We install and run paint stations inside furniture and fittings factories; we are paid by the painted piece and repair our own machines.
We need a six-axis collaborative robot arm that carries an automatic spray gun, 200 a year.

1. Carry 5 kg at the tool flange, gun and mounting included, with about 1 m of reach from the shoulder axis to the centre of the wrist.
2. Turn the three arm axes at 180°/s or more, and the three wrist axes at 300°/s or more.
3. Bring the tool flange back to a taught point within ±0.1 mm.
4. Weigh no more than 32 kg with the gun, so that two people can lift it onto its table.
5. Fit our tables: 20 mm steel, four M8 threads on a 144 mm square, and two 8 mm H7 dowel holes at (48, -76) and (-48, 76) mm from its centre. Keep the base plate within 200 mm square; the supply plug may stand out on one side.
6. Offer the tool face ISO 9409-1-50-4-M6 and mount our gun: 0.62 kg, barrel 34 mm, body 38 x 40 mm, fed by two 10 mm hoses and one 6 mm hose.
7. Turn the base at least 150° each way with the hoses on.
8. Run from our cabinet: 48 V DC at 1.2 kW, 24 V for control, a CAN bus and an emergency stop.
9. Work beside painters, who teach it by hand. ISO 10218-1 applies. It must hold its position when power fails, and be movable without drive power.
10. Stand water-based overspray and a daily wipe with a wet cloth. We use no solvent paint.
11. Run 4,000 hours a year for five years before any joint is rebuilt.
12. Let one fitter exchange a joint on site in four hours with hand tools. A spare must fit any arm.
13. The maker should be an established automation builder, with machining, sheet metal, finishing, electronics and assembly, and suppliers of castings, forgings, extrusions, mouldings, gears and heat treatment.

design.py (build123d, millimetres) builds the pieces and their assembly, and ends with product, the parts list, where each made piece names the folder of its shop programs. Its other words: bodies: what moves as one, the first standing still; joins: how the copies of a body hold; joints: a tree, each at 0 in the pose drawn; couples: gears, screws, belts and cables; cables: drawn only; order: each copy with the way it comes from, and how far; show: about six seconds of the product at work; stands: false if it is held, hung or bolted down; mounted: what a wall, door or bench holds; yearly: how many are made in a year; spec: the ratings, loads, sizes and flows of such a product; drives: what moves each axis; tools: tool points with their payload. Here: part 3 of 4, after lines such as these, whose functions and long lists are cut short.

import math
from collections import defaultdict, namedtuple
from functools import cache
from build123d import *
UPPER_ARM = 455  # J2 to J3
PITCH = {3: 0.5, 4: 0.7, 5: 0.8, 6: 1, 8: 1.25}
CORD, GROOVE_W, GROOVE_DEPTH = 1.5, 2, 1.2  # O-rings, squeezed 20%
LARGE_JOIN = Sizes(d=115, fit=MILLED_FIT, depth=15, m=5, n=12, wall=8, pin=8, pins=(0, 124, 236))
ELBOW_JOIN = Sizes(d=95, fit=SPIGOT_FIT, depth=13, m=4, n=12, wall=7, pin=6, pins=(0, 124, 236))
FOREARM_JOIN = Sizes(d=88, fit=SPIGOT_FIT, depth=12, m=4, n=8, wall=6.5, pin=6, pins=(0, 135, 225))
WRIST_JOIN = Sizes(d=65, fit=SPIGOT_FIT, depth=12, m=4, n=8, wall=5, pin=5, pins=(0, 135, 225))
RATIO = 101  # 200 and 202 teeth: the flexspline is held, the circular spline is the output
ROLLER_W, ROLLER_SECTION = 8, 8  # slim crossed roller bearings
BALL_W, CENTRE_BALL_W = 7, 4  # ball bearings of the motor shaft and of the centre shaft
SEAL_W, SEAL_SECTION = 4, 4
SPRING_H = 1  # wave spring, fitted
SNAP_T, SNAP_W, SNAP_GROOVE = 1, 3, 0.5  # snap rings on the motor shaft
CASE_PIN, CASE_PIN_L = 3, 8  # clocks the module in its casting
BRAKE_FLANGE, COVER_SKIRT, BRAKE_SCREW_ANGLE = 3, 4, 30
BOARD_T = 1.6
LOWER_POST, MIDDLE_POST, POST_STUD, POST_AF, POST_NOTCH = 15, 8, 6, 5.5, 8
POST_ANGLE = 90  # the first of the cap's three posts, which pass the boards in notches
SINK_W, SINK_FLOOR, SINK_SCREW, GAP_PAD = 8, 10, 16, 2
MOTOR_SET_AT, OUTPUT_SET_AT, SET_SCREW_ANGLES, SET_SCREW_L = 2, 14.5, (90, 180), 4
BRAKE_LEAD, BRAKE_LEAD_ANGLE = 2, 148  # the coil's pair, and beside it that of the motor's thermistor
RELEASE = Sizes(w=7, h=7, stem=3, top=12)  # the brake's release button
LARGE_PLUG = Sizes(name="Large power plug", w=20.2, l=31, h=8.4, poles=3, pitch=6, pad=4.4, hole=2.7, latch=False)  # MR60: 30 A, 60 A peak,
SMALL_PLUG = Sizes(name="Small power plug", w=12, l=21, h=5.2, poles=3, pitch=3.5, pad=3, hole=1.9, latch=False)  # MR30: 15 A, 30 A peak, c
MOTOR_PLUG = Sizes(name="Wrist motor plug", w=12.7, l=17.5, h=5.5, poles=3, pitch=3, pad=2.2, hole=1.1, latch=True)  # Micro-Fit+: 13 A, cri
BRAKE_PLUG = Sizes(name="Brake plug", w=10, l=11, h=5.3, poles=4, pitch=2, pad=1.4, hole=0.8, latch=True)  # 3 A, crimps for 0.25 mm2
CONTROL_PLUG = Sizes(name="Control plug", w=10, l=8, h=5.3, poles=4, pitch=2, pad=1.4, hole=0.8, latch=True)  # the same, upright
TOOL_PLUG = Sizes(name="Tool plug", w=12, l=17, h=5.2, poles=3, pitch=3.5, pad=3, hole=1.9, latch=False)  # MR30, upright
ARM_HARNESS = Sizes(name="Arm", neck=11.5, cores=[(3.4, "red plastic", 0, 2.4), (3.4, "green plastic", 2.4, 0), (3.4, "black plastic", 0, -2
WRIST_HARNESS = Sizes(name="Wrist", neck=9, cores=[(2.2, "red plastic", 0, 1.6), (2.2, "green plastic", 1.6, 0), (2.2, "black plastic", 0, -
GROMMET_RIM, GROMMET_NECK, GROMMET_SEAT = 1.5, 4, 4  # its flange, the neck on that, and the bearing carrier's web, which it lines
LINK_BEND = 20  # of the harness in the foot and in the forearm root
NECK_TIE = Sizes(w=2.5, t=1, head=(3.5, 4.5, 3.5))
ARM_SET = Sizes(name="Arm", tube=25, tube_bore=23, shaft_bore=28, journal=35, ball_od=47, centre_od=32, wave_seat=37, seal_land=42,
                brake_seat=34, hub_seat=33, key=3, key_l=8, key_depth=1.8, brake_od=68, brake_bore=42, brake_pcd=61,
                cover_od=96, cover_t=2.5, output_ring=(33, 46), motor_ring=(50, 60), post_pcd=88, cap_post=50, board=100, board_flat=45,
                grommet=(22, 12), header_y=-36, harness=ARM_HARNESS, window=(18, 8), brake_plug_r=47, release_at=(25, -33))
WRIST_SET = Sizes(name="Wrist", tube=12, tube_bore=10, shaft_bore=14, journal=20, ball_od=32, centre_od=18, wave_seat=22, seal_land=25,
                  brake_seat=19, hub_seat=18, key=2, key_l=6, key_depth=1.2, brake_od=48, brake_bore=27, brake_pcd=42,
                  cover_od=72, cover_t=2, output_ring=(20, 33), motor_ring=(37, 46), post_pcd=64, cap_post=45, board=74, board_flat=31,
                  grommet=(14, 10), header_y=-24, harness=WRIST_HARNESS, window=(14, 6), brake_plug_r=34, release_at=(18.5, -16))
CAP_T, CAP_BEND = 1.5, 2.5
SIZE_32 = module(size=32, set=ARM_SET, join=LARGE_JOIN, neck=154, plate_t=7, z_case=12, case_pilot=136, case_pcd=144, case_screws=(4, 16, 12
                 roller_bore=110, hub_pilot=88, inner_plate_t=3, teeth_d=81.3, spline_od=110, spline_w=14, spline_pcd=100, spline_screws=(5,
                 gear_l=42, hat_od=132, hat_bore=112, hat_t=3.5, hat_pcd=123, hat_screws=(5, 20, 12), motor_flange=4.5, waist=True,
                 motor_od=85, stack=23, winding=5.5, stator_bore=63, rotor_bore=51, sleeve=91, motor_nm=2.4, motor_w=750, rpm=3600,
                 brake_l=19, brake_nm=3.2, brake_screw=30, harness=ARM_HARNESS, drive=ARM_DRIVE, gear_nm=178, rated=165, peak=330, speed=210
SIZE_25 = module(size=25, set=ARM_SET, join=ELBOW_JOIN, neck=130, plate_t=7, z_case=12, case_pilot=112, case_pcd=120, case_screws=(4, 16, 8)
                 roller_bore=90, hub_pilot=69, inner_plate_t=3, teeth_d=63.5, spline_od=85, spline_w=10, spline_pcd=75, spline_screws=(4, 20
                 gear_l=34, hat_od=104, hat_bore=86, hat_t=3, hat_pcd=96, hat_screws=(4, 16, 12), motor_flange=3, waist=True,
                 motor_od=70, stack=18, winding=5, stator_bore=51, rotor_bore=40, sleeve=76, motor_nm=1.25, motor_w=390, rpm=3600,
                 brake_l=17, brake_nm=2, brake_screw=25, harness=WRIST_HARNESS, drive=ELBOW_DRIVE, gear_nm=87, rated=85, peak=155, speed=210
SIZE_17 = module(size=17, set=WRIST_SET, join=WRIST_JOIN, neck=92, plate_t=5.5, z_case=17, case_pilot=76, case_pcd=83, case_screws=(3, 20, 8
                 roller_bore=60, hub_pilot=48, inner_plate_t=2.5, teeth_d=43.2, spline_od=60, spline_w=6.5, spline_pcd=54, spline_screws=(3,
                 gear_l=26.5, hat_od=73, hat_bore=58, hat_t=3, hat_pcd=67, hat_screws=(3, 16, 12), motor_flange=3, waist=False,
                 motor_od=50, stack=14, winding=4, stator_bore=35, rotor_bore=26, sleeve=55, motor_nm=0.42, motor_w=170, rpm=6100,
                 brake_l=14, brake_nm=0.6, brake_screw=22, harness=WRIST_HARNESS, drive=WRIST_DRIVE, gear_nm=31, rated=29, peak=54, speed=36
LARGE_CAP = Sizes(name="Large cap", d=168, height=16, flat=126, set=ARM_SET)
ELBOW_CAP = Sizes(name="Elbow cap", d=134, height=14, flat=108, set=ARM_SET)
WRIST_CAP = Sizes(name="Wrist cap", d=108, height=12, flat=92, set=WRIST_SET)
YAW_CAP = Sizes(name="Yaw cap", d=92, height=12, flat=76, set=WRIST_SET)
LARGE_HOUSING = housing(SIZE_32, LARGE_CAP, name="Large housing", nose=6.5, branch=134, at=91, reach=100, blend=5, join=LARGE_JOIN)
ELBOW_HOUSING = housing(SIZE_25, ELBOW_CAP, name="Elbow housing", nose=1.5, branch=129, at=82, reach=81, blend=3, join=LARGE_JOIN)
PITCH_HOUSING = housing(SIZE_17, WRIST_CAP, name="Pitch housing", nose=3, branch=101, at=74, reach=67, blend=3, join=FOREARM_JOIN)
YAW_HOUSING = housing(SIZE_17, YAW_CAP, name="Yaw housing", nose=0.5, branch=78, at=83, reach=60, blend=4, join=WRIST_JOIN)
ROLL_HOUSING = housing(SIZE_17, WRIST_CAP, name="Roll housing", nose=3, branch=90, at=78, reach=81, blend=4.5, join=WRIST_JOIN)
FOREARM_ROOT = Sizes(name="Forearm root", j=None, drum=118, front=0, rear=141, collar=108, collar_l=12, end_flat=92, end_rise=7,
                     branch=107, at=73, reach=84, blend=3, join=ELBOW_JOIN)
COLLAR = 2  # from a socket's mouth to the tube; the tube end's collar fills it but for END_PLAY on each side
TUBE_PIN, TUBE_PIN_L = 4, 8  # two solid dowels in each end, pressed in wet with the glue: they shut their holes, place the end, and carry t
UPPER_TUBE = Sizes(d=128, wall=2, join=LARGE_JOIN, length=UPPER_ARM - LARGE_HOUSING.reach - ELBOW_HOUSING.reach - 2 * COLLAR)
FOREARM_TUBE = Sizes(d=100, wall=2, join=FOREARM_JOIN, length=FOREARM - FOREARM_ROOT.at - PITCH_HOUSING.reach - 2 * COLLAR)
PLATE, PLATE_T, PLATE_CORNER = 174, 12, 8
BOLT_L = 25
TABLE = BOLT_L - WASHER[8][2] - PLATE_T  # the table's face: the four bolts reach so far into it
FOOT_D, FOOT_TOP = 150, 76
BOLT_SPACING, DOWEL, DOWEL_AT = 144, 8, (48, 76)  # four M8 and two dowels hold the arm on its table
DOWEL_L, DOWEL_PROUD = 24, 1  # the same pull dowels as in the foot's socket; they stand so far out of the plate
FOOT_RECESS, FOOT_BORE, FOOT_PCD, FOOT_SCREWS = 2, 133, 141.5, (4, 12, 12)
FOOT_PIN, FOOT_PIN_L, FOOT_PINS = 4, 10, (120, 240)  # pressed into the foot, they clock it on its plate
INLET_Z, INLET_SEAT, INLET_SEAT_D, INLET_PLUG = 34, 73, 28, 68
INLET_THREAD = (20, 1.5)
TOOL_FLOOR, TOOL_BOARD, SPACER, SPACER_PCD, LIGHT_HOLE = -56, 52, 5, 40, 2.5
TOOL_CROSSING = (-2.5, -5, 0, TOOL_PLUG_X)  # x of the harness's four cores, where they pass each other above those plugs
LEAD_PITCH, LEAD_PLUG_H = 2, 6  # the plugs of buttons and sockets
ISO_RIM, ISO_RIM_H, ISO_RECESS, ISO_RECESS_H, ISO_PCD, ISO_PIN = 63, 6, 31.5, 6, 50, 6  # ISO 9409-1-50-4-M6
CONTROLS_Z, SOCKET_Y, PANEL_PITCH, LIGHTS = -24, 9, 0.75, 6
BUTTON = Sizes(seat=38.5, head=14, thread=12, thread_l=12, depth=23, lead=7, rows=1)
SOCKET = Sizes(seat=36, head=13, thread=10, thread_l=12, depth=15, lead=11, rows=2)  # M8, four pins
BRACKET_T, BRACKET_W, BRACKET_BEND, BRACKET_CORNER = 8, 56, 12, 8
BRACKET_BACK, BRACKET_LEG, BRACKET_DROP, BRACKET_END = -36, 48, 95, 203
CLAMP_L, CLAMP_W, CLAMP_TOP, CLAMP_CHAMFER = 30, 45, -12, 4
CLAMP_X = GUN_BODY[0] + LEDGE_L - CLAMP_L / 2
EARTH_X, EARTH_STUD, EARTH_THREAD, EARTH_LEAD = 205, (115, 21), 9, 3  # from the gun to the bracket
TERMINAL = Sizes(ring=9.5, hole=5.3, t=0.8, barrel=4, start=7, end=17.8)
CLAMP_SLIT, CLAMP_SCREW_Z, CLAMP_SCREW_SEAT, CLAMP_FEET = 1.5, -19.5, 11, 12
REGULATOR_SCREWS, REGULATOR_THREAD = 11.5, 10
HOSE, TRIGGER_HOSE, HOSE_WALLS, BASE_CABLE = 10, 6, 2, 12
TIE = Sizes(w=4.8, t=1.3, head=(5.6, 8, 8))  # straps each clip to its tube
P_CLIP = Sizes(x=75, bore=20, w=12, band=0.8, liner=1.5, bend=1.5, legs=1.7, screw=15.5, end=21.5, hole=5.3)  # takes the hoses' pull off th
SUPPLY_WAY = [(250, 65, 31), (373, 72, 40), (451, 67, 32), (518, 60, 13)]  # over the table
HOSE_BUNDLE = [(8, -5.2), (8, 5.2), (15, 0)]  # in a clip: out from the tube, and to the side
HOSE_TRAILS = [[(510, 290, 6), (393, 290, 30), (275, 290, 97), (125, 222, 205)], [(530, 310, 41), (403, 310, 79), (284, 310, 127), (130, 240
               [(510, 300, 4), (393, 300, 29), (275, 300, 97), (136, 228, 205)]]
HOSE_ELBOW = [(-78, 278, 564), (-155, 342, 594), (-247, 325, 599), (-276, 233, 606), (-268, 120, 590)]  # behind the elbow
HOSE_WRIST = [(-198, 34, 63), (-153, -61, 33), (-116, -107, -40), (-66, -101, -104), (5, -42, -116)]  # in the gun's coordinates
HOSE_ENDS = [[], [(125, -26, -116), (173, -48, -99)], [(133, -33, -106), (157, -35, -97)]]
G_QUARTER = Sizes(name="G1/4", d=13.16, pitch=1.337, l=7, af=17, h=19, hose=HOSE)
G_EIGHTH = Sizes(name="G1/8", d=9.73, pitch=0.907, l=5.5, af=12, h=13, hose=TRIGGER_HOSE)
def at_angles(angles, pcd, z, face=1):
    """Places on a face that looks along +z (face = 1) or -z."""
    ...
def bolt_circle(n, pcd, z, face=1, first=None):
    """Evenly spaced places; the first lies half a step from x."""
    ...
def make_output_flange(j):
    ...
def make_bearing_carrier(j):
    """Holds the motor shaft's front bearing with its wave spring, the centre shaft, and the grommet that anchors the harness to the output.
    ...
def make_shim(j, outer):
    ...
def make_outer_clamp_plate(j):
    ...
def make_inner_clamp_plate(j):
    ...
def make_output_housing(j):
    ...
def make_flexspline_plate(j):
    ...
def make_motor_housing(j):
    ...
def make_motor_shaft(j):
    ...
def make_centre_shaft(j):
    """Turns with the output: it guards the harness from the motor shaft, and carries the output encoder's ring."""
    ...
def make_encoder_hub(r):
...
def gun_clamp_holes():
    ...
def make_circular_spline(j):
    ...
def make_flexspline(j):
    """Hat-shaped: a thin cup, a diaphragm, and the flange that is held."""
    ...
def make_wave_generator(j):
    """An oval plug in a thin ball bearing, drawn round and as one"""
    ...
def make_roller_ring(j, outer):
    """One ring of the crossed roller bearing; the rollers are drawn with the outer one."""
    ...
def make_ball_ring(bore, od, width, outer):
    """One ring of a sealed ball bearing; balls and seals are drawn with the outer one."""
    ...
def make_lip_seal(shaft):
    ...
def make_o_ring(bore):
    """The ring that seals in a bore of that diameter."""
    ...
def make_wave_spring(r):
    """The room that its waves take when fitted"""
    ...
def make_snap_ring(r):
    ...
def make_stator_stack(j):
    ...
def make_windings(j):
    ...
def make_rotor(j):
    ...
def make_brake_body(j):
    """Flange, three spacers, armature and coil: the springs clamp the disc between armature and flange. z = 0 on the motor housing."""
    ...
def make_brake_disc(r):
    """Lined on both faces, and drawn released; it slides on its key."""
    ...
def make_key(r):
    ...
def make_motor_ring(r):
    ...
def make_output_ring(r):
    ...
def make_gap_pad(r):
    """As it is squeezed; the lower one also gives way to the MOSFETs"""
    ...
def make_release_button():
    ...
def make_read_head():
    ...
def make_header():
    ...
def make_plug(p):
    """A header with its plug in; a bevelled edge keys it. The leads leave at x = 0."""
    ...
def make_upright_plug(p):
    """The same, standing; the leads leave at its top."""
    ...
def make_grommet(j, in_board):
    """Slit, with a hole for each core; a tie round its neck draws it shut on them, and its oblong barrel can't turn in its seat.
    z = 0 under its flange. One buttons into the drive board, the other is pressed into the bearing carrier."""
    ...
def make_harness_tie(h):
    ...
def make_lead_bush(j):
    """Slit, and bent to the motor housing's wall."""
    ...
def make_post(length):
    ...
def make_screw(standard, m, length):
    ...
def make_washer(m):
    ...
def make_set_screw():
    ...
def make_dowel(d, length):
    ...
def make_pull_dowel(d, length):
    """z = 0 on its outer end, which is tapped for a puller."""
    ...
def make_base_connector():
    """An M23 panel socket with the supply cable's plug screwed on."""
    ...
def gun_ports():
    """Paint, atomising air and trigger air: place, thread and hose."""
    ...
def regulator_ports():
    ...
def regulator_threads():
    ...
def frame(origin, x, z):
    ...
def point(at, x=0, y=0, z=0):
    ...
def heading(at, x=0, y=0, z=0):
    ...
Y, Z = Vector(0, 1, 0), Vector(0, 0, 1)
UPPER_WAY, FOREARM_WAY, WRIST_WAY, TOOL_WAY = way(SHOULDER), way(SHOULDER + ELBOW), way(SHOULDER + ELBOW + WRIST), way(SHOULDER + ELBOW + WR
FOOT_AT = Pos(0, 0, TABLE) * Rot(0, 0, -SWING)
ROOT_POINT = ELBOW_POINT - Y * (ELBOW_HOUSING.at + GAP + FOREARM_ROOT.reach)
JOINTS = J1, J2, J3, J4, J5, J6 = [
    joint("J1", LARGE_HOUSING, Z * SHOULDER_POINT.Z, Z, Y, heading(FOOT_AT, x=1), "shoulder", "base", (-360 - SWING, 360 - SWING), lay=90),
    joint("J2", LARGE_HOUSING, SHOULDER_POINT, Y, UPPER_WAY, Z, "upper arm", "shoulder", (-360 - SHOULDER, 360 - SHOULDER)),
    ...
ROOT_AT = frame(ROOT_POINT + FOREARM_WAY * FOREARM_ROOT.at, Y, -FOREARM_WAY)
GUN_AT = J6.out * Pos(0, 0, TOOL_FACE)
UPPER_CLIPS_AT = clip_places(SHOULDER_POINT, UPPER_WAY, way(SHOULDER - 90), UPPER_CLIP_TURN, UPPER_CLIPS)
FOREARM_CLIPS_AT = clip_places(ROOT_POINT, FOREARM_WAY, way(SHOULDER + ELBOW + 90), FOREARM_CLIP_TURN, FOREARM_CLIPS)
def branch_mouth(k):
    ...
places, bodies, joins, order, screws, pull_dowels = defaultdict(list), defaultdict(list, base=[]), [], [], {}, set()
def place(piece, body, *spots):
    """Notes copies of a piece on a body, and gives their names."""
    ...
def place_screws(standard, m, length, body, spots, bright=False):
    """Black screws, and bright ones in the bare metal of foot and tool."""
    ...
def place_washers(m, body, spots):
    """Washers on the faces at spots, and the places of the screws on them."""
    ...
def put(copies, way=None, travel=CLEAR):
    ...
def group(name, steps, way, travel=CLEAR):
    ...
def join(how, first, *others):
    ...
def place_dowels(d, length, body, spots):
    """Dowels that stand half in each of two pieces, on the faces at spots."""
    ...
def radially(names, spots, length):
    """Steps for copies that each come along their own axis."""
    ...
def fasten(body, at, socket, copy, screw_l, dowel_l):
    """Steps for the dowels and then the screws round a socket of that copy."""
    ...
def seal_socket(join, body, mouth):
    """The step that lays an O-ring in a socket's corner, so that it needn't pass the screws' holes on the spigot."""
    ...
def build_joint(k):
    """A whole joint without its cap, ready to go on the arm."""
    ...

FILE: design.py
def close_cap(k):
    """Once the harness is plugged in; nylon washers seal the three holes."""
    top = k.at * Pos(0, 0, k.j.z_top)
    o_ring, cap = place(f"{k.t.cap.name} O-ring", k.case, k.at * Pos(0, 0, k.t.rear + 1.5 + GROOVE_W / 2)), place(k.t.cap.name, k.case, top)
    washers, seats = place_washers(3, k.case, [top * at for at in cap_holes(k.t.cap)[0].places])
    return [put(o_ring, k.rear, 60), put(cap, k.rear, 60), put(washers, k.rear, 20), put(place_screws("ISO7045", 3, 6, k.case, seats), k.rear, 20)]


def build_tube(name, t, body, mouth, far):
    """A tube with its two ends glued and pinned in; they sit in the sockets at mouth and far."""
    at, along = mouth * Pos(0, 0, COLLAR), heading(mouth, z=1)
    tube, ends, spots = place(name, body, at), place(f"{name} end", body, mouth, far), [at * p for p in tube_holes(t)[0].places]
    pins = place("Tube pin", body, *[spot * Pos(0, 0, -TUBE_PIN_L) for spot in spots])
    join("glue", tube, ends)
    join("press", tube, pins)
    return group(name, [put(tube), put(ends[:1], -along, 40), put(ends[1:], along, 40), *radially(pins, spots, TUBE_PIN_L)], along, 40)


def build_tool():
    """The tool flange with its buttons, sockets, light ring and board."""
    at, rear = J6.out, J6.rear
    case, lens, plate = (place(piece, "tool", at) for piece in ("Tool housing", "Light ring", "Tool plate"))
    top = TOOL_FLOOR + SPACER + BOARD_T
    spacers = place("Board spacer", "tool", *[at * p for p in bolt_circle(3, SPACER_PCD, TOOL_FLOOR, first=POST_ANGLE)])
    board = place("Tool board", "tool", at * Pos(0, 0, top - BOARD_T))
    plugs = [place(plug.name, "tool", at * Pos(0, 0, top) * spot)[0] for plug, spot in tool_plugs()]
    for piece, (_, corner) in zip(("Button plug", "Button plug", "Socket plug", "Socket plug"), tool_leads()):
        plugs += place(piece, "tool", at * Pos(corner.X, corner.Y, top))
    bolts = place_screws("ISO7045", 3, 12, "tool", [at * p for p in bolt_circle(3, SPACER_PCD, top, first=POST_ANGLE)])
    join("solder", board, plugs)
    join("glue", plate, lens)  # clear glue, which also shuts the holes for the light
    steps = [put(case), *(seal_socket(size, "tool", at * mouth) for size, _, mouth in (FLANGE_SOCKET, PLATE_SOCKET))]
    for piece, spots in (("Teach button", button_places()), ("Tool socket", tool_socket_places())):
        steps += [put(place(piece, "tool", at * p), heading(at * p, z=1), 30) for p in spots]
    fitted = group("tool board", [put(board), put(plugs, rear, 20)], rear, 40)
    steps += group("tool plate", [put(plate), put(lens, rear, 40), put(spacers, rear, 40), *fitted, put(bolts, rear, 40)], -rear, 40)
    return steps + fasten("tool", at, PLATE_SOCKET, case, 12, 12)


def build_gun():
    """Bracket, clamp, regulator and gun with their fittings, the earth lead and the hoses' P-clip."""
    at, up, ahead = GUN_AT, J6.rear, heading(GUN_AT, x=1)
    on_flange, on_clamp, on_regulator, (on_clip, _), *_ = ([at * p for p in holes.places] for holes in gun_bracket_holes())
    bracket, boss, clamp, regulator, gun = (place(piece, "tool", at) for piece in ("Gun bracket", "Centring boss", "Gun clamp", "Paint regulator", "Spray gun"))
    pin, side = place("Dowel", "tool", at * Pos(-ISO_PCD / 2, 0, -4)), at * gun_clamp_holes()[1].places[0] * Pos(0, 0, CLAMP_SCREW_SEAT - CLAMP_W / 2)
    washers, on_washers = place_washers(6, "tool", on_flange)
    join("press", ["Tool plate-1"], pin)
    join("press", bracket, boss)
    join("clamp", clamp, gun)
    fitting = lambda piece, spot: put(place(piece, "tool", at * spot), heading(at * spot, z=1), 12)
    short_screw = lambda spot: put(place_screws("ISO4762", 5, 8, "tool", [spot], True), heading(spot, z=1), 30)
    paint, air, trigger = (spot for spot, _ in gun_ports())
    return [put(pin, -up, 20), *group("bracket", [put(bracket), put(boss, up, 20)], -up, 30), put(washers, -up, 20),
            put(place_screws("ISO4762", 6, 16, "tool", on_washers, True), -up, 30),
            put(clamp, up, 20), put(place_screws("ISO4762", 5, 16, "tool", on_clamp, True), -up, 30),
            *group("regulator", [put(regulator), *(fitting("Paint fitting", spot) for spot, _ in regulator_ports())], -up, 30),
            put(place_screws("ISO4762", 5, 16, "tool", on_regulator, True), up, 20),
            *group("gun", [put(gun), fitting("Paint fitting", paint), fitting("Air elbow", air), fitting("Trigger elbow", trigger)], ahead, 120),
            put(place_screws("ISO4762", 5, 30, "tool", [side], True), heading(side, z=1), 60),
            *(step for spot in earth_places() for step in (fitting("Ring terminal", spot), short_screw(at * spot * Pos(0, 0, TERMINAL.t)))),
            put([place(f"P-clip {part}", "tool", at * p_clip_place())[0] for part in ("band", "liner")], -up, 30), short_screw(on_clip * Pos(0, 0, P_CLIP.legs))]


def build_arm():
    """From the foot outward: each joint or tube goes into its socket, with the harness fed ahead to its plugs, and the radial dowels and screws follow.
    J1, J2 and the upper tube are joined on the bench, where a straight driver reaches all round."""
    table_holes, dowel_holes, foot_screws, _ = foot_plate_holes()
    plate, foot, inlet = place("Foot plate", "base", FOOT_AT), place("Foot", "base", FOOT_AT), place("Base connector", "base", FOOT_AT * inlet_place())
    bolts = place_screws("ISO4762", *FOOT_SCREWS[:2], "base", [FOOT_AT * p * Pos(0, 0, -foot_screws.counterbore[1]) for p in foot_screws.places])
    pins = place_dowels(FOOT_PIN, FOOT_PIN_L, "base", [FOOT_AT * p for p in at_angles(FOOT_PINS, FOOT_PCD, PLATE_T - FOOT_RECESS)])
    washers, seats = place_washers(8, "base", [FOOT_AT * Pos(0, 0, PLATE_T) * p * Rot(180, 0, 0) for p in table_holes.places])
    dowels = place(f"Link dowel {DOWEL}x{DOWEL_L}", "base", *[FOOT_AT * Pos(0, 0, PLATE_T + DOWEL_PROUD) * p * Rot(180, 0, 0) for p in dowel_holes.places])
    join("press", foot, pins)
    join("press", plate, dowels)
    steps = [put(plate), *group("foot", [put(foot), put(pins, -Z, 20)], Z, 20), put(bolts, -Z, 30), put(inlet, heading(FOOT_AT, x=1), 30),
             put(dowels, Z, 100), put(washers, Z, 100), put(place_screws("ISO4762", 8, BOLT_L, "base", seats, True), Z, 100), seal_socket(LARGE_JOIN, "base", FOOT_AT * Pos(0, 0, FOOT_TOP))]
    branch = lambda k, *lengths: fasten(k.case, k.at, tee_sockets(k.t)[0], k.casting, *lengths)
    onto_branch = lambda k, *lengths: group(k.name, build_joint(k), -heading(k.at, x=1), 40) + branch(k, *lengths)
    first, second = group("J1", build_joint(J1), -Y, 40), group("J2", build_joint(J2), None)
    upper = build_tube("Upper tube", UPPER_TUBE, "upper arm", branch_mouth(J2), branch_mouth(J3))
    steps += group("shoulder", second + upper + branch(J2, 16, 18) + first + branch(J1, 16, 18), Z, 40) + fasten("base", FOOT_AT, FOOT_SOCKET, foot, 25, 24)
    steps += onto_branch(J3, 14, 18)
    root, (root_branch, root_collar) = place("Forearm root", "forearm", ROOT_AT), tee_sockets(FOREARM_ROOT)
    sealed = [put(root), *(seal_socket(size, "forearm", ROOT_AT * mouth) for size, _, mouth in (root_branch, root_collar))]
    steps += group("forearm root", sealed, -Y, 40) + fasten("forearm", ROOT_AT, root_branch, root, 12, 16)
    steps += build_tube("Forearm tube", FOREARM_TUBE, "forearm", ROOT_AT * root_collar[2], branch_mouth(J4)) + fasten("forearm", ROOT_AT, root_collar, root, 16, 16)
    steps += onto_branch(J4, 12, 16) + onto_branch(J5, 12, 12) + onto_branch(J6, 18, 20)
    steps += group("tool flange", build_tool(), -J6.rear, 40) + fasten("tool", J6.out, FLANGE_SOCKET, ["Tool housing-1"], 12, 12)
    steps += [step for k in JOINTS for step in close_cap(k)] + build_gun()
    for name, body, spots in (("Upper", "upper arm", UPPER_CLIPS_AT), ("Forearm", "forearm", FOREARM_CLIPS_AT)):
        clips, ties = place(f"{name} hose clip", body, *spots), place(f"{name} clip tie", body, *spots)
        join("glue", [f"{name} tube-1"], clips)
        join("tie", [f"{name} tube-1"], ties)
        steps += [put(clips, heading(spots[0], x=1), 15), {"put": ties, "in_place": "tied"}]
    return steps


order += build_arm()


# ================================================================ cables and hoses
def bent(radius, *corners):
    """Points and directions along straight runs between (body, point) corners, with round bends."""
    out = []
    for k, (body, p) in enumerate(corners):
        before, after = ((b - a).normalized() if a != b else None for a, b in ((corners[max(k - 1, 0)][1], p), (p, corners[min(k + 1, len(corners) - 1)][1])))
        if before is None or after is None or before.dot(after) > 0.9999:
            out.append((body, p, after if before is None else before))
            continue
        half = math.acos(before.dot(after)) / 2
        cut, inward = radius * math.tan(half), (after - before).normalized()
        out += [(body, p - before * cut, before), (body, p + inward * (radius / math.cos(half) - radius), (before + after).normalized()), (body, p + after * cut, after)]
    return [b for a, b in zip([None, *out], out) if a is None or (a[1] - b[1]).length > 0.5]


def backward(run):
    return [(body, p, -along) for body, p, along in run[::-1]]


def lead(d, body, at, *corners):
    return bent(bend_radius(d), *[(body, point(at, *corner)) for corner in corners])


def on_board(k):
    return k.at * Pos(0, 0, k.j.z_plugs)


def over_control_plug(d, x, y):
    """Corners of the control cable's last bend, down into its plug."""
    return [(x, y, CONTROL_PLUG.l + bend_radius(d)), (x, y, CONTROL_PLUG.l)]


def through_joint(k, n):
    """Core n from the bearing carrier's grommet up the centre shaft, through the drive board's grommet, and round the service loop to its plug."""
    j, (d, _, x, y), (plug, plug_x, plug_y) = k.j, k.j.harness.cores[n], k.j.drive.loop
    twist = heading(k.at, x=1).get_signed_angle(heading(k.anchor, x=1), k.rear)
    run = [(k.output, point(k.anchor, x, y, z), k.rear) for z in (j.z_web - GROMMET_RIM - GROMMET_NECK, j.z_tube)]
    run.append((k.case, point(k.at * Rot(0, 0, twist / 2), x, y, (j.z_tube + j.z_drive) / 2), k.rear))
    if n < plug.poles:
        top, far, pole = j.drive.arch - x, plug_x + bend_radius(d) + n * plug.pitch, (plug_y + pole_y(plug, n), plug.h / 2)
        loop = [(x, y, top), (far, y, top), (far, *pole), (plug_x, *pole)]
    else:
        end = over_control_plug(d, *j.drive.controls[0])
        loop = [(x, y, end[0][2]), *end]
    return run + lead(d, k.case, on_board(k), (x, y, -BOARD_T - GROMMET_RIM), *loop)


def to_branch(k, n):
    """Core n from its plug down beside brake and motor, and out along the branch's axis, where the cores lie as in the grommet that they come from."""
    cores, (plug, plug_x, plug_y) = k.r.harness.cores, k.j.drive.branch
    (d, _, up, side), (thickest, _, widest, _) = cores[n], cores[1]
    drop = plug_x + bend_radius(thickest)
    x, z = drop + 2 * up, k.t.at - k.j.z_plugs + up
    if n < plug.poles:
        start = [(out, plug_y + pole_y(plug, n), plug.h / 2) for out in (plug_x, drop)]
    else:
        top, end = over_control_plug(d, *k.j.drive.controls[1])
        start = [end, top, (x, *top[1:])]
    return lead(d, k.case, on_board(k), *start, (x, -side, z), (drop + 2 * widest + bend_radius(thickest), -side, z))


def along_upper_arm(n):
    """From J2's branch to J3's: the 48 V core and ground change sides on the way, round the other two."""
    _, _, up, side = ARM_HARNESS.cores[n]
    spots = [branch_plane(J2.t, UPPER_ARM * share).location * Rot(0, 0, turn * (side != 0)) for share, turn in ((0.3, 0), (0.5, 90), (0.7, 180))]
    return [(J2.case, point(J2.at * at, up, 3 * side), UPPER_WAY) for at in spots]


def round_corner(k, n, corner, end):
    """Core n on from the bearing carrier's grommet: along the joint's axis to corner, and square to it to end."""
    _, _, x, y = k.j.harness.cores[n]
    offset, turned_way = heading(k.anchor, x, y), (end - corner).normalized()
    inward = offset.dot(turned_way)
    start = point(k.anchor, x, y, k.j.z_web - GROMMET_RIM - GROMMET_NECK - 1)
    return bent(LINK_BEND - inward, (k.output, start), (k.output, corner + offset + k.rear * inward), (k.output, end + offset + (k.rear - turned_way) * inward))


def to_tool_plug(n):
    """Core n on from J6's grommet to its own pole: the 48 V core and ground change sides on the way, between the other two."""
    (power, _), _ = plugs = tool_plugs()
    (plug, at), pole = (plugs[0], pole_y(power, n)) if n < power.poles else (plugs[1], 0)
    (_, _, x, y), neck, board = J6.j.harness.cores[n], J6.j.z_web - GROMMET_RIM - GROMMET_NECK, TOOL_FLOOR + SPACER + BOARD_T
    return smooth(("tool", point(J6.anchor, x, y, neck)), ("tool", point(J6.out, TOOL_CROSSING[n], 0, (neck + board + power.l) / 2)),
                  ("tool", point(J6.out * at, 0, pole, board + plug.l), -J6.rear))[1:]

def motor_leads(k):
    """The three phases from their plug to the motor's window; the thermistor's pair and the brake's, from the brake plug."""
    j, r, s, (plug, plug_x, _) = k.j, k.r, k.j.drive, k.j.drive.motor
    window, coil, drop = j.z_leads - j.z_plugs, j.z_cover - COVER_SKIRT - 1.5 - j.z_plugs, plug_x - bend_radius(s.motor_lead)
    inward = lambda n: [(x, (1.5 - n) * s.lead_pitch, window) for x in (drop, 2 - j.motor_od / 2)]
    cables = [cable(s.motor_lead, finish, lead(s.motor_lead, k.case, on_board(k), *[(x, -pole_y(plug, n), plug.h / 2) for x in (plug_x, drop)], *inward(n + 1)))
              for n, finish in enumerate(("brown plastic", "red plastic", "orange plastic"))]
    turn, out, z = Rot(0, 0, BRAKE_LEAD_ANGLE), r.brake_plug_r + bend_radius(BRAKE_LEAD), BRAKE_PLUG.h / 2
    beside = lambda y, *corners: [tuple(point(turn, x, y * BRAKE_PLUG.pitch, h)) for x, h in ((r.brake_plug_r, z), (out, z), *corners)]
    pairs = (("blue plastic", beside(-1, (out, coil), (r.brake_od / 2, coil))),
             ("white plastic", beside(1, (out, -2 * bend_radius(BRAKE_LEAD))) + [(drop, 2.5 * s.lead_pitch, window + 2 * bend_radius(BRAKE_LEAD)), *inward(0)]))
    return cables + [cable(BRAKE_LEAD, finish, lead(BRAKE_LEAD, k.case, on_board(k), *corners)) for finish, corners in pairs]


def cable(d, finish, run):
    return {"d": d, "finish": finish, "through": [[body, [round(v, 2) for v in p], [round(v, 3) for v in along]] for body, p, along in run]}


def untwisted(run, across):
    """A place at each point of a run, with z along it; x starts as across, and doesn't twist."""
    spots, before = [], run[0][2]
    for _, p, along in run:
        across, before = (across - (before + along) * across.dot(along) / (1 + before.dot(along))).normalized(), along
        spots.append(frame(p, across, along))
    return spots


def harness():
    inlet, tool, board = FOOT_AT * inlet_place(), J6.out, TOOL_FLOOR + SPACER + BOARD_T
    supply = smooth(("base", point(inlet, z=INLET_PLUG), heading(inlet, z=1)), *[("base", Vector(p) + Z * TABLE) for p in SUPPLY_WAY])
    cables = [cable(BASE_CABLE, "black rubber", supply)]
    for n, (heavy, light) in enumerate(zip(ARM_HARNESS.cores, WRIST_HARNESS.cores)):
        foot, root = round_corner(J1, n, point(FOOT_AT, z=INLET_Z), point(inlet, z=-14)), round_corner(J3, n, ROOT_POINT, ROOT_POINT + FOREARM_WAY * 80)
        bore, branch = ([way_of(k, n) for k in JOINTS] for way_of in (through_joint, to_branch))
        cables += [cable(*heavy[:2], run) for run in (backward(foot) + bore[0], branch[0] + bore[1], branch[1] + along_upper_arm(n) + backward(branch[2]))]
        onward = (root + backward(branch[3]), backward(branch[4]), backward(branch[5]), to_tool_plug(n))
        cables += [cable(*light[:2], backward(inner) + run) for inner, run in zip(bore[2:], onward)]
    cables += [motor_lead for k in JOINTS for motor_lead in motor_leads(k)]
    for start, corner in tool_leads():
        cables.append(cable(2, "white plastic", bent(bend_radius(2), *[("tool", point(tool, *p)) for p in (start, corner, (corner.X, corner.Y, board + LEAD_PLUG_H))])))
    on_gun, on_bracket = (GUN_AT * at * Pos(TERMINAL.end, 0, TERMINAL.barrel / 2) for at in earth_places())
    beside_clamp = point(GUN_AT, CLAMP_X, BRACKET_W / 2 + EARTH_LEAD, 3 * TERMINAL.barrel - BRACKET_DROP)
    earth = smooth(("tool", on_gun.position, heading(on_gun, x=1)), ("tool", beside_clamp), ("tool", on_bracket.position, heading(on_bracket, x=-1)))
    return cables + [cable(EARTH_LEAD, "green plastic", earth)]


def smooth(*points):
    """Points and directions of a hose that hangs through (body, point) places; a clip or a fitting adds its own direction to its place."""
    runs = [(b[1] - a[1]).normalized() for a, b in zip(points, points[1:])]
    ways = [before + after for before, after in zip([runs[0], *runs], [*runs, runs[-1]])]
    return [(body, p, (held[0] if held else along).normalized()) for (body, p, *held), along in zip(points, ways)]


def bundle(clip, points, end):
    """Places along a free loop between two clips; the three hoses keep their order round its middle, and twist evenly from one clip to the other."""
    first, last = ((None, point(at, HOSE_BUNDLE[0][0]), heading(at, z=1)) for at in (clip, end))
    *spots, arrival = untwisted(smooth(first, *[(None, p) for p in points], last), heading(clip, x=1))
    twist = heading(arrival, x=1).get_signed_angle(heading(end, x=1), heading(end, z=1))
    return [at * Rot(0, 0, twist * k / len(spots)) * Pos(-HOSE_BUNDLE[0][0], 0) for k, at in enumerate(spots)][1:]


def hoses():
    """Paint, atomising air and trigger air: up from the table behind the arm, through the clips, and in a loop to the P-clip under the gun."""
    (paint, _), (air, g), (trigger, small) = gun_ports()
    inlet, outlet = (GUN_AT * spot for spot, _ in regulator_ports())
    ends = [inlet * Pos(0, 0, g.h), GUN_AT * air * Pos(g.h, 0, g.h) * Rot(0, 90, 0), GUN_AT * trigger * Pos(small.h, 0, small.h) * Rot(0, 90, 0)]
    upper, fore = ([at * Pos(t.d / 2, 0, z) for at in clips for z in (-12, 12)] for t, clips in ((UPPER_TUBE, UPPER_CLIPS_AT), (FOREARM_TUBE, FOREARM_CLIPS_AT)))
    elbow = bundle(upper[-1], [Vector(p) + Z * TABLE for p in HOSE_ELBOW], fore[0])
    relief = [GUN_AT * p_clip_place() * Pos(-HOSE_BUNDLE[0][0], 0, z) for z in (-P_CLIP.w / 2, P_CLIP.w / 2)]
    wrist = bundle(fore[-1], [point(GUN_AT, *p) for p in HOSE_WRIST], relief[0]) + relief
    cables = []
    for d, spot, trail, last, end in zip((HOSE, HOSE, TRIGGER_HOSE), HOSE_BUNDLE, HOSE_TRAILS, HOSE_ENDS, ends):
        points = [("base", Vector(p) + Z * TABLE) for p in trail]
        points += [(body, point(at, *spot), heading(at, z=1)) for body, spots in (("upper arm", upper + elbow), ("forearm", fore), ("tool", wrist)) for at in spots]
        points += [*[("tool", point(GUN_AT, *p)) for p in last], ("tool", end.position, -heading(end, z=1))]
        cables.append(cable(d, "#e6e2d3 plastic", smooth(*points)))
    return cables + [cable(HOSE, "#e6e2d3 plastic", bent(HOSE, ("tool", point(outlet, z=g.h)), ("tool", point(GUN_AT * paint, z=g.h))))]


def made(name, material, finish):
    return {name: {"folder": name.lower().replace(" ", "_"), "material": material, "finish": finish}}


def bought(name, what, material, finish, grams, **more):
    return {name: {"bought": what, "material": material, "finish": finish, "grams": grams, **more}}


def thread(male, d, pitch, at, length):
    return {"male": male, "d": d, "pitch": pitch, "from": tuple(at.position), "to": tuple(point(at, z=-length))}


def o_ring(name, bore):
    return {name: {"bought": f"ORING {bore - 2 * GROOVE_DEPTH:g}x{CORD}", "material": "rubber FKM", "finish": "black rubber"}}


def module_pieces(j, gear_grams, roller_grams, motor_grams, brake_grams, brake_watts):
    n, r, pieces = j.size, j.set, {}
    gear = f"strain wave reducer, hat component set {n}, high-torque series, hollow, {RATIO} to 1, {j.gear_nm} N m"
    rollers = f"slim crossed roller bearing {j.roller_bore} x {j.roller_od} x {ROLLER_W}, split outer ring"
    motor = f"frameless torque motor {j.motor_od} x {j.stack}, bore {j.rotor_bore}, 48 V, {j.motor_nm} N m, {j.motor_w} W, {j.rpm} rpm at most, with thermistor"
    brake = f"slim spring-applied brake {j.brake_nm} N m, 24 V {brake_watts} W, over-excited to open and held at 12 V, hollow, bore {r.brake_seat}, {r.brake_od} x {j.brake_l}"
    for piece, material, finish in (("Output flange", AL_7075, BLACK_ANODISED), ("Bearing carrier", AL_6061, "aluminium"),
                                    ("Outer clamp plate", AL_6061, BLACK_ANODISED), ("Inner clamp plate", AL_7075, "aluminium"),
                                    ("Output housing", AL_6061, BLACK_ANODISED), ("Flexspline plate", AL_6061, "aluminium"), ("Motor housing", AL_6061, "aluminium"),
                                    ("Motor shaft", "alloy steel 42CrMo4", "ground steel"), ("Centre shaft", STAINLESS, "stainless steel"),
                                    ("Inner shim", STAINLESS, "stainless steel"), ("Outer shim", STAINLESS, "stainless steel")):
        pieces |= made(f"{piece} {n}", material, finish)
    for piece, material, grams in zip(("Circular spline", "Flexspline", "Wave generator"), ("ductile iron", "alloy steel", "bearing steel"), gear_grams):
        pieces |= bought(f"{piece} {n}", gear, material, "grey steel", grams)
    for piece, grams in zip(("inner", "outer"), roller_grams):
        pieces |= bought(f"Crossed roller {piece} ring {n}", rollers, "bearing steel", "ground steel", grams)
    for (piece, material, finish), grams in zip((("Stator stack", "laminated silicon steel", "steel"), ("Stator windings", "copper, potted", "copper"),
                                                 ("Rotor", "steel ring with neodymium magnets", "nickel")), motor_grams):
        pieces |= bought(f"{piece} {n}", motor, material, finish, grams)
    pieces |= bought(f"Brake body {n}", brake, "mild steel S235", "zinc steel", brake_grams[0])
    pieces |= bought(f"Brake disc {n}", brake, "steel hub with linings", "blackened steel", brake_grams[1])
    grommet = f"slit strain relief grommet with a tie neck, holes for 3 x {j.harness.cores[0][0]} and 1 x {j.harness.cores[3][0]} mm, " + "oblong {} x {}".format(*r.grommet)
    pieces |= bought(f"Grommet {n}", f"{grommet}, for a {BOARD_T} mm panel", "rubber", "black rubber", round(r.grommet[0] / 14, 1))
    pieces |= bought(f"Output grommet {n}", f"{grommet}, to press in", "rubber", "black rubber", round(r.grommet[0] / 16, 1))
    pieces |= made(f"{j.drive.name} drive board", "FR4", "green")
    pieces |= bought(f"Lead bush {n}", "slit oblong rubber grommet for a slot {} x {}".format(*r.window), "silicone", "black rubber", 0.4)
    pieces |= bought(f"Output seal {n}", f"rotary shaft seal {j.land} x {j.land + 2 * SEAL_SECTION} x {SEAL_W}, FKM", "rubber FKM", "brown rubber", j.land // 16)
    return pieces | o_ring(f"Housing O-ring {n}", j.case_pilot)


def set_pieces(r, ball_grams, centre_grams, ring_grams):
    n = r.name
    pieces = made(f"{n} control board", "FR4", "green")
    for piece in ("brake cover", "encoder hub", "output hub", "heat sink"):
        pieces |= made(f"{n} {piece}", AL_6061, "aluminium")
    for use, sizes, grams in (("shaft", (r.journal, r.ball_od, BALL_W), ball_grams), ("centre", (r.tube, r.centre_od, CENTRE_BALL_W), centre_grams)):
        for side, share in (("inner", 0.35), ("outer", 0.65)):
            pieces |= bought(f"{n} {use} bearing {side} ring", "thin section ball bearing {} x {} x {}, sealed".format(*sizes), "bearing steel", "ground steel", round(share * grams, 1))
    return (pieces
            | bought(f"{n} input seal", f"rotary shaft seal {r.seal_land} x {r.seal_land + 2 * SEAL_SECTION} x {SEAL_W}, FKM", "rubber FKM", "brown rubber", r.seal_land // 16)
            | bought(f"{n} wave spring", f"wave washer for a {r.ball_od} mm bearing, free height 2.5, fitted {SPRING_H}", "spring steel", "blackened steel", 1)
            | bought(f"{n} snap ring", f"flat snap ring for a {r.journal} mm shaft, {SNAP_W} x {SNAP_T}", "spring steel", "blackened steel", round(r.journal / 13, 1), flexible=True)
            | bought(f"{n} gap pad", f"soft thermal gap pad 5 W/mK, insulating, one face adhesive, {heat_sink(r).pad} x {SINK_W} x {GAP_PAD + 0.5}", "silicone", "grey rubber", heat_sink(r).pad // 18)
            | bought(f"{n} key", f"parallel key DIN 6885 A {r.key} x {r.key} x {r.key_l}", "steel C45", "steel", round(r.key ** 2 * r.key_l * 0.007, 1))
            | bought(f"{n} motor encoder ring", "magnetic encoder ring {1} x {0}, axial, 17 bit".format(*r.motor_ring), "stainless steel 430", "black", ring_grams)
            | bought(f"{n} output encoder ring", "magnetic encoder ring {1} x {0}, axial, absolute 19 bit".format(*r.output_ring), "stainless steel 430", "black", ring_grams)
            | bought(f"{n} harness tie", f"cable tie 100 x {NECK_TIE.w}, cut to length", "PA6", "white plastic", 0.15, flexible=True))


AL_5052, AL_6061, AL_7075, STAINLESS = "aluminium 5052-H32", "aluminium 6061-T6", "aluminium 7075-T6", "stainless steel 304"
BLACK_ANODISED, BLACK_PAINT, WHITE_PAINT = "#15171a anodised", "#101214 paint", "#e9e7e1 paint"
pieces = (module_pieces(SIZE_32, (395, 165, 280), (65, 85), (291, 150, 191), (265, 30), 12) | module_pieces(SIZE_25, (168, 100, 125), (52, 68), (161, 90, 113), (230, 30), 12)
          | module_pieces(SIZE_17, (59, 54, 45), (39, 51), (69, 33, 47), (98, 12), 6)
          | set_pieces(ARM_SET, 29, 7, 11) | set_pieces(WRIST_SET, 18, 3, 7))
for t in (LARGE_HOUSING, ELBOW_HOUSING, FOREARM_ROOT, PITCH_HOUSING, YAW_HOUSING, ROLL_HOUSING):
    pieces |= made(t.name, "aluminium A356", BLACK_PAINT)
for c in (LARGE_CAP, ELBOW_CAP, WRIST_CAP, YAW_CAP):
    pieces |= made(c.name, AL_5052, BLACK_PAINT) | o_ring(f"{c.name} O-ring", c.d - 2 * CAP_T)
for size in (LARGE_JOIN, ELBOW_JOIN, FOREARM_JOIN, WRIST_JOIN):
    pieces |= o_ring(f"Link O-ring {size.d}", size.d)
for name, tie_l in (("Upper", 500), ("Forearm", 370)):
    pieces |= made(f"{name} tube", AL_6061, WHITE_PAINT) | made(f"{name} tube end", AL_6061, BLACK_ANODISED)
    pieces |= bought(f"{name} hose clip", "self-adhesive saddle clip with a slot for a tie, for a 22 mm bundle, natural", "PA6", "white plastic", 1.8)
    pieces |= bought(f"{name} clip tie", f"cable tie {tie_l} x {TIE.w}, natural", "PA6", "white plastic", round(tie_l / 140, 1), flexible=True)
for name in ("Foot", "Foot plate", "Tool housing", "Tool plate", "Centring boss"):
    pieces |= made(name, AL_6061, "aluminium")
p_clip = f"hose retaining clamp DIN 3016-1, {P_CLIP.bore} x {P_CLIP.w}, steel with a plain rubber lining, for M5"
pieces |= bought("P-clip band", p_clip, "zinc steel", "zinc steel", 7.7, flexible=True) | bought("P-clip liner", p_clip, "rubber", "black rubber", 2.1)
for d, length in sorted(pull_dowels):
    pieces |= bought(f"Link dowel {d}x{length}", f"pull dowel DIN 7979 {d} m6 x {length}, hardened", "hardened steel", "ground steel", round(0.0055 * d * d * length, 1))
for d, length in ((CASE_PIN, CASE_PIN_L), (FOOT_PIN, FOOT_PIN_L)):
    pieces |= {f"Dowel {d}x{length}": {"bought": f"ISO2338 {d}x{length}"}}
for length, metal, per_mm in ((MIDDLE_POST, "brass", 0.223), (LOWER_POST, "brass", 0.223), (WRIST_SET.cap_post, "aluminium", 0.071), (ARM_SET.cap_post, "aluminium", 0.071)):
    pieces |= bought(f"Post M3x{length}", f"male-female hexagon standoff M3 x {length} + {POST_STUD}, {POST_AF} across flats, {metal}", metal, metal, round(per_mm * length, 2),
                     threads=[thread(True, 3, PITCH[3], Pos(0, 0, -0.75), POST_STUD - 0.75), thread(False, 3, PITCH[3], Pos(0, 0, length), POST_STUD)])
for name, g, kind in (("Paint fitting", G_QUARTER, "fitting"), ("Air elbow", G_QUARTER, "elbow"), ("Trigger elbow", G_EIGHTH, "elbow")):
    pieces |= bought(name, f"push-in {kind} {g.name}, {g.hose} mm tube, stainless", "stainless steel 316", "stainless steel", 2 * g.hose, threads=[thread(True, g.d, g.pitch, Location(), g.l)])
pieces |= {name: {"bought": f"{standard} M{m}x{length}", "finish": "zinc steel" if name.startswith("Bright") else "blackened steel"} for name, (standard, m, length) in screws.items()}
pieces |= (made("Light ring", "acrylic", "clear") | made("Tool board", "FR4", "green") | made("Gun bracket", AL_5052, "aluminium")
           | made("Gun clamp", AL_6061, "#2f6b3f anodised aluminium") | {"Dowel": {"bought": f"ISO2338 {ISO_PIN}x10"}}
           | {"Washer M3": {"bought": "NYLON M3", "finish": "black plastic"}} | {f"Washer M{m}": {"bought": f"ISO7089 M{m}", "finish": "zinc steel"} for m in (6, 8)}
           | bought("Board spacer", f"round spacer M3 x {SPACER}, bore 3.2, outside 6, aluminium", "aluminium", "aluminium", 0.3)
           | {"Set screw": {"bought": f"ISO4026 M3x{SET_SCREW_L}", "finish": "blackened steel"}}
           | {"Tube pin": {"bought": f"ISO2338 {TUBE_PIN}x{TUBE_PIN_L}", "material": "stainless steel 303", "finish": "stainless steel"}}
           | bought("Release button", f"push button {RELEASE.w} x {RELEASE.w} for a board, 2 poles, momentary, 30 V 1 A", "PA6", "red plastic", 0.8)
           | bought("Ring terminal", "bare earth lug DIN 46234 for M5 and 2.5 mm2, tinned", "copper", "nickel", 0.85)
           | bought("Button plug", f"keyed board header with crimp plug, 2 poles, {LEAD_PITCH} mm pitch, 2 A", "PA6", "black plastic", 0.1)
           | bought("Socket plug", f"keyed board header with crimp plug, 2 x 2 poles, {LEAD_PITCH} mm pitch, 2 A", "PA6", "black plastic", 0.2)
           | bought("Encoder read head", "magnetic encoder read head, surface mount, 3.3 V, SSI", "epoxy", "black plastic", 0.3)
           | bought("Board header", "board-to-board header and socket 2 x 10, 2.54 mm pitch, 8 mm", "PA6", "black plastic", 1.7)
           | bought(LARGE_PLUG.name, "keyed board connector MR60 with its plug, 3 poles at 6 mm, 30 A (60 A peak), solder cups for 4 mm2", "PA6", "yellow plastic", 9.5)
           | bought(SMALL_PLUG.name, "keyed board connector MR30 with its plug, 3 poles at 3.5 mm, 15 A (30 A peak), solder cups for 1.5 mm2", "PA6", "yellow plastic", 3.3)
           | bought(MOTOR_PLUG.name, "keyed board connector Micro-Fit+ with latched plug, 3 poles at 3 mm, 13 A, crimps for 1 mm2", "PA6", "black plastic", 1.8)
           | bought(BRAKE_PLUG.name, "keyed board connector with latched plug, 4 poles at 2 mm, 3 A, crimps for 0.25 mm2", "PA6", "white plastic", 0.6)
           | bought(CONTROL_PLUG.name, "keyed upright board connector with latched plug, 4 poles at 2 mm, 3 A, crimps for 0.25 mm2", "PA6", "blue plastic", 0.5)
           | bought(TOOL_PLUG.name, "keyed upright board connector MR30 with its plug, 3 poles at 3.5 mm, 15 A, solder cups for 1.5 mm2", "PA6", "yellow plastic", 2.8)
           | bought("Base connector", "circular connector M23, panel socket with plug, 2 x 40 A, earth and 4 control poles", "brass", "nickel", 110, threads=[thread(True, *INLET_THREAD, Location(), 10)])
           | bought("Teach button", "sealed push button M12 x 0.75, momentary, 24 V 2 A", "stainless steel 304", "stainless steel", 6,
                    threads=[thread(True, BUTTON.thread, PANEL_PITCH, Location(), BUTTON.thread_l)])
           | bought("Tool socket", "sealed M8 panel socket, 4 contacts, M10 x 0.75 mounting thread, 30 V 3 A", "brass", "nickel", 6,
                    threads=[thread(True, SOCKET.thread, PANEL_PITCH, Location(), SOCKET.thread_l)])
           | bought("Spray gun", "automatic air spray gun, 1.2 mm nozzle, needle opened by air and shut by its spring, with paint filter", "aluminium, stainless wetted parts", "#7f8c88 anodised aluminium", 620,
                    threads=[*(thread(False, g.d, g.pitch, at, g.l + 1) for at, g in gun_ports()), thread(False, 5, PITCH[5], earth_places()[0], EARTH_THREAD)])
           | bought("Paint regulator", "in-line paint pressure regulator G1/4, 6 bar in, preset to 1.5 bar", "stainless steel 304", "stainless steel", 230,
                    threads=[*(thread(False, g.d, g.pitch, at, g.l + 1) for at, g in regulator_ports()),
                             *(thread(False, 5, PITCH[5], at, REGULATOR_THREAD) for at in regulator_threads())]))


def flow(medium, spot, g, elbow):
    """From a hose's end through its fitting into the port."""
    mouth = point(GUN_AT * spot, g.h - 2, 0, g.h) if elbow else point(GUN_AT * spot, z=g.h - 2)
    return {"of": medium, "bar": 6, "in": tuple(mouth), "out": tuple(point(GUN_AT * spot, z=1 - g.l)), "bore": g.hose / 2}


flows = [flow("water-based paint", *port, False) for port in (*regulator_ports(), gun_ports()[0])] + [flow("air", *port, True) for port in gun_ports()[1:]]
joints, couples = [], []
for k in JOINTS:
    reversed_module = k in (J1, J2)  # it stands on its output flange, and its housing turns
    parent, child = (k.output, k.case) if reversed_module else (k.case, k.output)
    hinge = {"type": "hinge", "at": tuple(k.at.position), "axis": tuple(-Y if abs(k.rear.dot(Y)) > 0.5 else k.rear)}
    joints += [{"name": k.name, "on": parent, "moves": child, "range": k.range, **hinge}, {"name": k.rotor, "on": k.case, "moves": k.rotor, **hinge}]
    couples.append({"follows": k.rotor, "drive": k.name, "ratio": -RATIO if reversed_module else RATIO, "between": k.wave + (k.hat if reversed_module else k.spline), "unit": True})

if __name__ == "__main__":
    assembly = Compound(children=[
        *[at * make_foot_plate() for at in places["Foot plate"]],  # Foot plate
        *[at * make_foot() for at in places["Foot"]],  # Foot
        *[at * make_dowel(FOOT_PIN, FOOT_PIN_L) for at in places["Dowel 4x10"]],  # Dowel 4x10
        *[at * make_base_connector() for at in places["Base connector"]],  # Base connector
        *[at * make_screw("ISO4762", 4, 12) for at in places["Screw M4x12"]],  # Screw M4x12
        *[at * make_washer(8) for at in places["Washer M8"]],  # Washer M8
        *[at * make_screw("ISO4762", 8, 25) for at in places["Bright screw M8x25"]],  # Bright screw M8x25
        *[at * make_o_ring(LARGE_JOIN.d) for at in places["Link O-ring 115"]],  # Link O-ring 115
        *[at * make_output_flange(SIZE_32) for at in places["Output flange 32"]],  # Output flange 32
        *[at * make_bearing_carrier(SIZE_32) for at in places["Bearing carrier 32"]],  # Bearing carrier 32
        *[at * make_centre_shaft(SIZE_32) for at in places["Centre shaft 32"]],  # Centre shaft 32
        *[at * make_inner_clamp_plate(SIZE_32) for at in places["Inner clamp plate 32"]],  # Inner clamp plate 32
        *[at * make_circular_spline(SIZE_32) for at in places["Circular spline 32"]],  # Circular spline 32
        *[at * make_roller_ring(SIZE_32, False) for at in places["Crossed roller inner ring 32"]],  # Crossed roller inner ring 32
        *[at * make_roller_ring(SIZE_32, True) for at in places["Crossed roller outer ring 32"]],  # Crossed roller outer ring 32
        *[at * make_shim(SIZE_32, False) for at in places["Inner shim 32"]],  # Inner shim 32
        *[at * make_shim(SIZE_32, True) for at in places["Outer shim 32"]],  # Outer shim 32
        *[at * make_screw("ISO4762", 5, 25) for at in places["Screw M5x25"]],  # Screw M5x25
        *[at * make_output_housing(SIZE_32) for at in places["Output housing 32"]],  # Output housing 32
        *[at * make_flexspline(SIZE_32) for at in places["Flexspline 32"]],  # Flexspline 32
        *[at * make_o_ring(SIZE_32.case_pilot) for at in places["Housing O-ring 32"]],  # Housing O-ring 32
        *[at * make_motor_housing(SIZE_32) for at in places["Motor housing 32"]],  # Motor housing 32
        *[at * make_lead_bush(SIZE_32) for at in places["Lead bush 32"]],  # Lead bush 32
        *[at * make_stator_stack(SIZE_32) for at in places["Stator stack 32"]],  # Stator stack 32
        *[at * make_windings(SIZE_32) for at in places["Stator windings 32"]],  # Stator windings 32
        *[at * make_flexspline_plate(SIZE_32) for at in places["Flexspline plate 32"]],  # Flexspline plate 32
        *[at * make_motor_shaft(SIZE_32) for at in places["Motor shaft 32"]],  # Motor shaft 32
        *[at * make_rotor(SIZE_32) for at in places["Rotor 32"]],  # Rotor 32
        *[at * make_wave_generator(SIZE_32) for at in places["Wave generator 32"]],  # Wave generator 32
        *[at * make_wave_spring(ARM_SET) for at in places["Arm wave spring"]],  # Arm wave spring
        *[at * make_ball_ring(ARM_SET.journal, ARM_SET.ball_od, BALL_W, False) for at in places["Arm shaft bearing inner ring"]],  # Arm shaft bearing inner ring
        *[at * make_ball_ring(ARM_SET.journal, ARM_SET.ball_od, BALL_W, True) for at in places["Arm shaft bearing outer ring"]],  # Arm shaft bearing outer ring
        *[at * make_lip_seal(ARM_SET.seal_land) for at in places["Arm input seal"]],  # Arm input seal
        *[at * make_key(ARM_SET) for at in places["Arm key"]],  # Arm key
        *[at * make_snap_ring(ARM_SET) for at in places["Arm snap ring"]],  # Arm snap ring
        *[at * make_screw("ISO4762", 5, 20) for at in places["Screw M5x20"]],  # Screw M5x20
        *[at * make_brake_body(SIZE_32) for at in places["Brake body 32"]],  # Brake body 32
        *[at * make_brake_disc(SIZE_32.set) for at in places["Brake disc 32"]],  # Brake disc 32
        *[at * make_brake_cover(ARM_SET) for at in places["Arm brake cover"]],  # Arm brake cover
        *[at * make_screw("ISO4762", 3, 25) for at in places["Screw M3x25"]],  # Screw M3x25
        *[at * make_screw("ISO4762", 3, 30) for at in places["Screw M3x30"]],  # Screw M3x30
        *[at * make_screw("ISO4762", 3, 8) for at in places["Screw M3x8"]],  # Screw M3x8
        *[at * make_dowel(CASE_PIN, CASE_PIN_L) for at in places["Dowel 3x8"]],  # Dowel 3x8
        *[at * make_encoder_hub(ARM_SET) for at in places["Arm encoder hub"]],  # Arm encoder hub
        *[at * make_output_hub(ARM_SET) for at in places["Arm output hub"]],  # Arm output hub
        *[at * make_ball_ring(ARM_SET.tube, ARM_SET.centre_od, CENTRE_BALL_W, False) for at in places["Arm centre bearing inner ring"]],  # Arm centre bearing inner ring
        *[at * make_ball_ring(ARM_SET.tube, ARM_SET.centre_od, CENTRE_BALL_W, True) for at in places["Arm centre bearing outer ring"]],  # Arm centre bearing outer ring
        *[at * make_motor_ring(ARM_SET) for at in places["Arm motor encoder ring"]],  # Arm motor encoder ring
        *[at * make_output_ring(ARM_SET) for at in places["Arm output encoder ring"]],  # Arm output encoder ring
        *[at * make_control_board(ARM_SET) for at in places["Arm control board"]],  # Arm control board
        *[at * make_drive_board(SIZE_32) for at in places["Arm drive board"]],  # Arm drive board
        *[at * make_read_head() for at in places["Encoder read head"]],  # Encoder read head
        *[at * make_header() for at in places["Board header"]],  # Board header
        *[at * make_grommet(SIZE_32, True) for at in places["Grommet 32"]],  # Grommet 32
        *[at * make_grommet(SIZE_32, False) for at in places["Output grommet 32"]],  # Output grommet 32
        *[at * make_harness_tie(ARM_HARNESS) for at in places["Arm harness tie"]],  # Arm harness tie
        *[at * make_plug(LARGE_PLUG) for at in places["Large power plug"]],  # Large power plug
        *[at * make_upright_plug(CONTROL_PLUG) for at in places["Control plug"]],  # Control plug
        *[at * make_heat_sink(ARM_SET) for at in places["Arm heat sink"]],  # Arm heat sink
        *[at * make_gap_pad(ARM_SET) for at in places["Arm gap pad"]],  # Arm gap pad
        *[at * make_post(ARM_SET.cap_post) for at in places["Post M3x50"]],  # Post M3x50
        *[at * make_plug(BRAKE_PLUG) for at in places["Brake plug"]],  # Brake plug
        *[at * make_post(MIDDLE_POST) for at in places["Post M3x8"]],  # Post M3x8
        *[at * make_post(LOWER_POST) for at in places["Post M3x15"]],  # Post M3x15
        *[at * make_release_button() for at in places["Release button"]],  # Release button
        *[at * make_set_screw() for at in places["Set screw"]],  # Set screw
        *[at * make_housing(LARGE_HOUSING) for at in places["Large housing"]],  # Large housing
        *[at * make_outer_clamp_plate(SIZE_32) for at in places["Outer clamp plate 32"]],  # Outer clamp plate 32
        *[at * make_lip_seal(SIZE_32.land) for at in places["Output seal 32"]],  # Output seal 32
        *[at * make_screw("ISO4762", 4, 16) for at in places["Screw M4x16"]],  # Screw M4x16
        *[at * make_screw("ISO10642", 5, 25) for at in places["Bright countersunk screw M5x25"]],  # Bright countersunk screw M5x25
        *[at * make_screw("ISO10642", 5, 16) for at in places["Countersunk screw M5x16"]],  # Countersunk screw M5x16
        *[at * make_tube(UPPER_TUBE) for at in places["Upper tube"]],  # Upper tube
        *[at * make_tube_end(UPPER_TUBE) for at in places["Upper tube end"]],  # Upper tube end
        *[at * make_dowel(TUBE_PIN, TUBE_PIN_L) for at in places["Tube pin"]],  # Tube pin
        *[at * make_pull_dowel(8, 24) for at in places["Link dowel 8x24"]],  # Link dowel 8x24
        *[at * make_pull_dowel(8, 18) for at in places["Link dowel 8x18"]],  # Link dowel 8x18
        *[at * make_pull_dowel(6, 16) for at in places["Link dowel 6x16"]],  # Link dowel 6x16
        *[at * make_pull_dowel(5, 12) for at in places["Link dowel 5x12"]],  # Link dowel 5x12
        *[at * make_pull_dowel(5, 20) for at in places["Link dowel 5x20"]],  # Link dowel 5x20
        *[at * make_output_flange(SIZE_25) for at in places["Output flange 25"]],  # Output flange 25
        *[at * make_bearing_carrier(SIZE_25) for at in places["Bearing carrier 25"]],  # Bearing carrier 25
        *[at * make_centre_shaft(SIZE_25) for at in places["Centre shaft 25"]],  # Centre shaft 25
        *[at * make_inner_clamp_plate(SIZE_25) for at in places["Inner clamp plate 25"]],  # Inner clamp plate 25
        *[at * make_circular_spline(SIZE_25) for at in places["Circular spline 25"]],  # Circular spline 25
        *[at * make_roller_ring(SIZE_25, False) for at in places["Crossed roller inner ring 25"]],  # Crossed roller inner ring 25

        *[at * make_roller_ring(SIZE_25, True) for at in places["Crossed roller outer ring 25"]],  # Crossed roller outer ring 25
        *[at * make_shim(SIZE_25, False) for at in places["Inner shim 25"]],  # Inner shim 25
        *[at * make_shim(SIZE_25, True) for at in places["Outer shim 25"]],  # Outer shim 25
        *[at * make_screw("ISO4762", 4, 20) for at in places["Screw M4x20"]],  # Screw M4x20
        *[at * make_output_housing(SIZE_25) for at in places["Output housing 25"]],  # Output housing 25
        *[at * make_flexspline(SIZE_25) for at in places["Flexspline 25"]],  # Flexspline 25
        *[at * make_o_ring(SIZE_25.case_pilot) for at in places["Housing O-ring 25"]],  # Housing O-ring 25
        *[at * make_motor_housing(SIZE_25) for at in places["Motor housing 25"]],  # Motor housing 25
        *[at * make_lead_bush(SIZE_25) for at in places["Lead bush 25"]],  # Lead bush 25
        *[at * make_stator_stack(SIZE_25) for at in places["Stator stack 25"]],  # Stator stack 25
        *[at * make_windings(SIZE_25) for at in places["Stator windings 25"]],  # Stator windings 25
        *[at * make_flexspline_plate(SIZE_25) for at in places["Flexspline plate 25"]],  # Flexspline plate 25
        *[at * make_motor_shaft(SIZE_25) for at in places["Motor shaft 25"]],  # Motor shaft 25
        *[at * make_rotor(SIZE_25) for at in places["Rotor 25"]],  # Rotor 25
        *[at * make_wave_generator(SIZE_25) for at in places["Wave generator 25"]],  # Wave generator 25
        *[at * make_brake_body(SIZE_25) for at in places["Brake body 25"]],  # Brake body 25
        *[at * make_brake_disc(SIZE_25.set) for at in places["Brake disc 25"]],  # Brake disc 25
        *[at * make_grommet(SIZE_25, True) for at in places["Grommet 25"]],  # Grommet 25
        *[at * make_grommet(SIZE_25, False) for at in places["Output grommet 25"]],  # Output grommet 25
        *[at * make_drive_board(SIZE_25) for at in places["Elbow drive board"]],  # Elbow drive board
        *[at * make_housing(ELBOW_HOUSING) for at in places["Elbow housing"]],  # Elbow housing
        *[at * make_outer_clamp_plate(SIZE_25) for at in places["Outer clamp plate 25"]],  # Outer clamp plate 25
        *[at * make_lip_seal(SIZE_25.land) for at in places["Output seal 25"]],  # Output seal 25
        *[at * make_screw("ISO10642", 5, 14) for at in places["Countersunk screw M5x14"]],  # Countersunk screw M5x14
        *[at * make_housing(FOREARM_ROOT) for at in places["Forearm root"]],  # Forearm root
        *[at * make_o_ring(ELBOW_JOIN.d) for at in places["Link O-ring 95"]],  # Link O-ring 95
        *[at * make_o_ring(FOREARM_JOIN.d) for at in places["Link O-ring 88"]],  # Link O-ring 88
        *[at * make_screw("ISO10642", 4, 12) for at in places["Countersunk screw M4x12"]],  # Countersunk screw M4x12
        *[at * make_tube(FOREARM_TUBE) for at in places["Forearm tube"]],  # Forearm tube
        *[at * make_tube_end(FOREARM_TUBE) for at in places["Forearm tube end"]],  # Forearm tube end
        *[at * make_screw("ISO10642", 4, 16) for at in places["Countersunk screw M4x16"]],  # Countersunk screw M4x16
        *[at * make_output_flange(SIZE_17) for at in places["Output flange 17"]],  # Output flange 17
        *[at * make_bearing_carrier(SIZE_17) for at in places["Bearing carrier 17"]],  # Bearing carrier 17
        *[at * make_centre_shaft(SIZE_17) for at in places["Centre shaft 17"]],  # Centre shaft 17
        *[at * make_inner_clamp_plate(SIZE_17) for at in places["Inner clamp plate 17"]],  # Inner clamp plate 17
        *[at * make_circular_spline(SIZE_17) for at in places["Circular spline 17"]],  # Circular spline 17
        *[at * make_roller_ring(SIZE_17, False) for at in places["Crossed roller inner ring 17"]],  # Crossed roller inner ring 17
        *[at * make_roller_ring(SIZE_17, True) for at in places["Crossed roller outer ring 17"]],  # Crossed roller outer ring 17
        *[at * make_shim(SIZE_17, False) for at in places["Inner shim 17"]],  # Inner shim 17
        *[at * make_shim(SIZE_17, True) for at in places["Outer shim 17"]],  # Outer shim 17
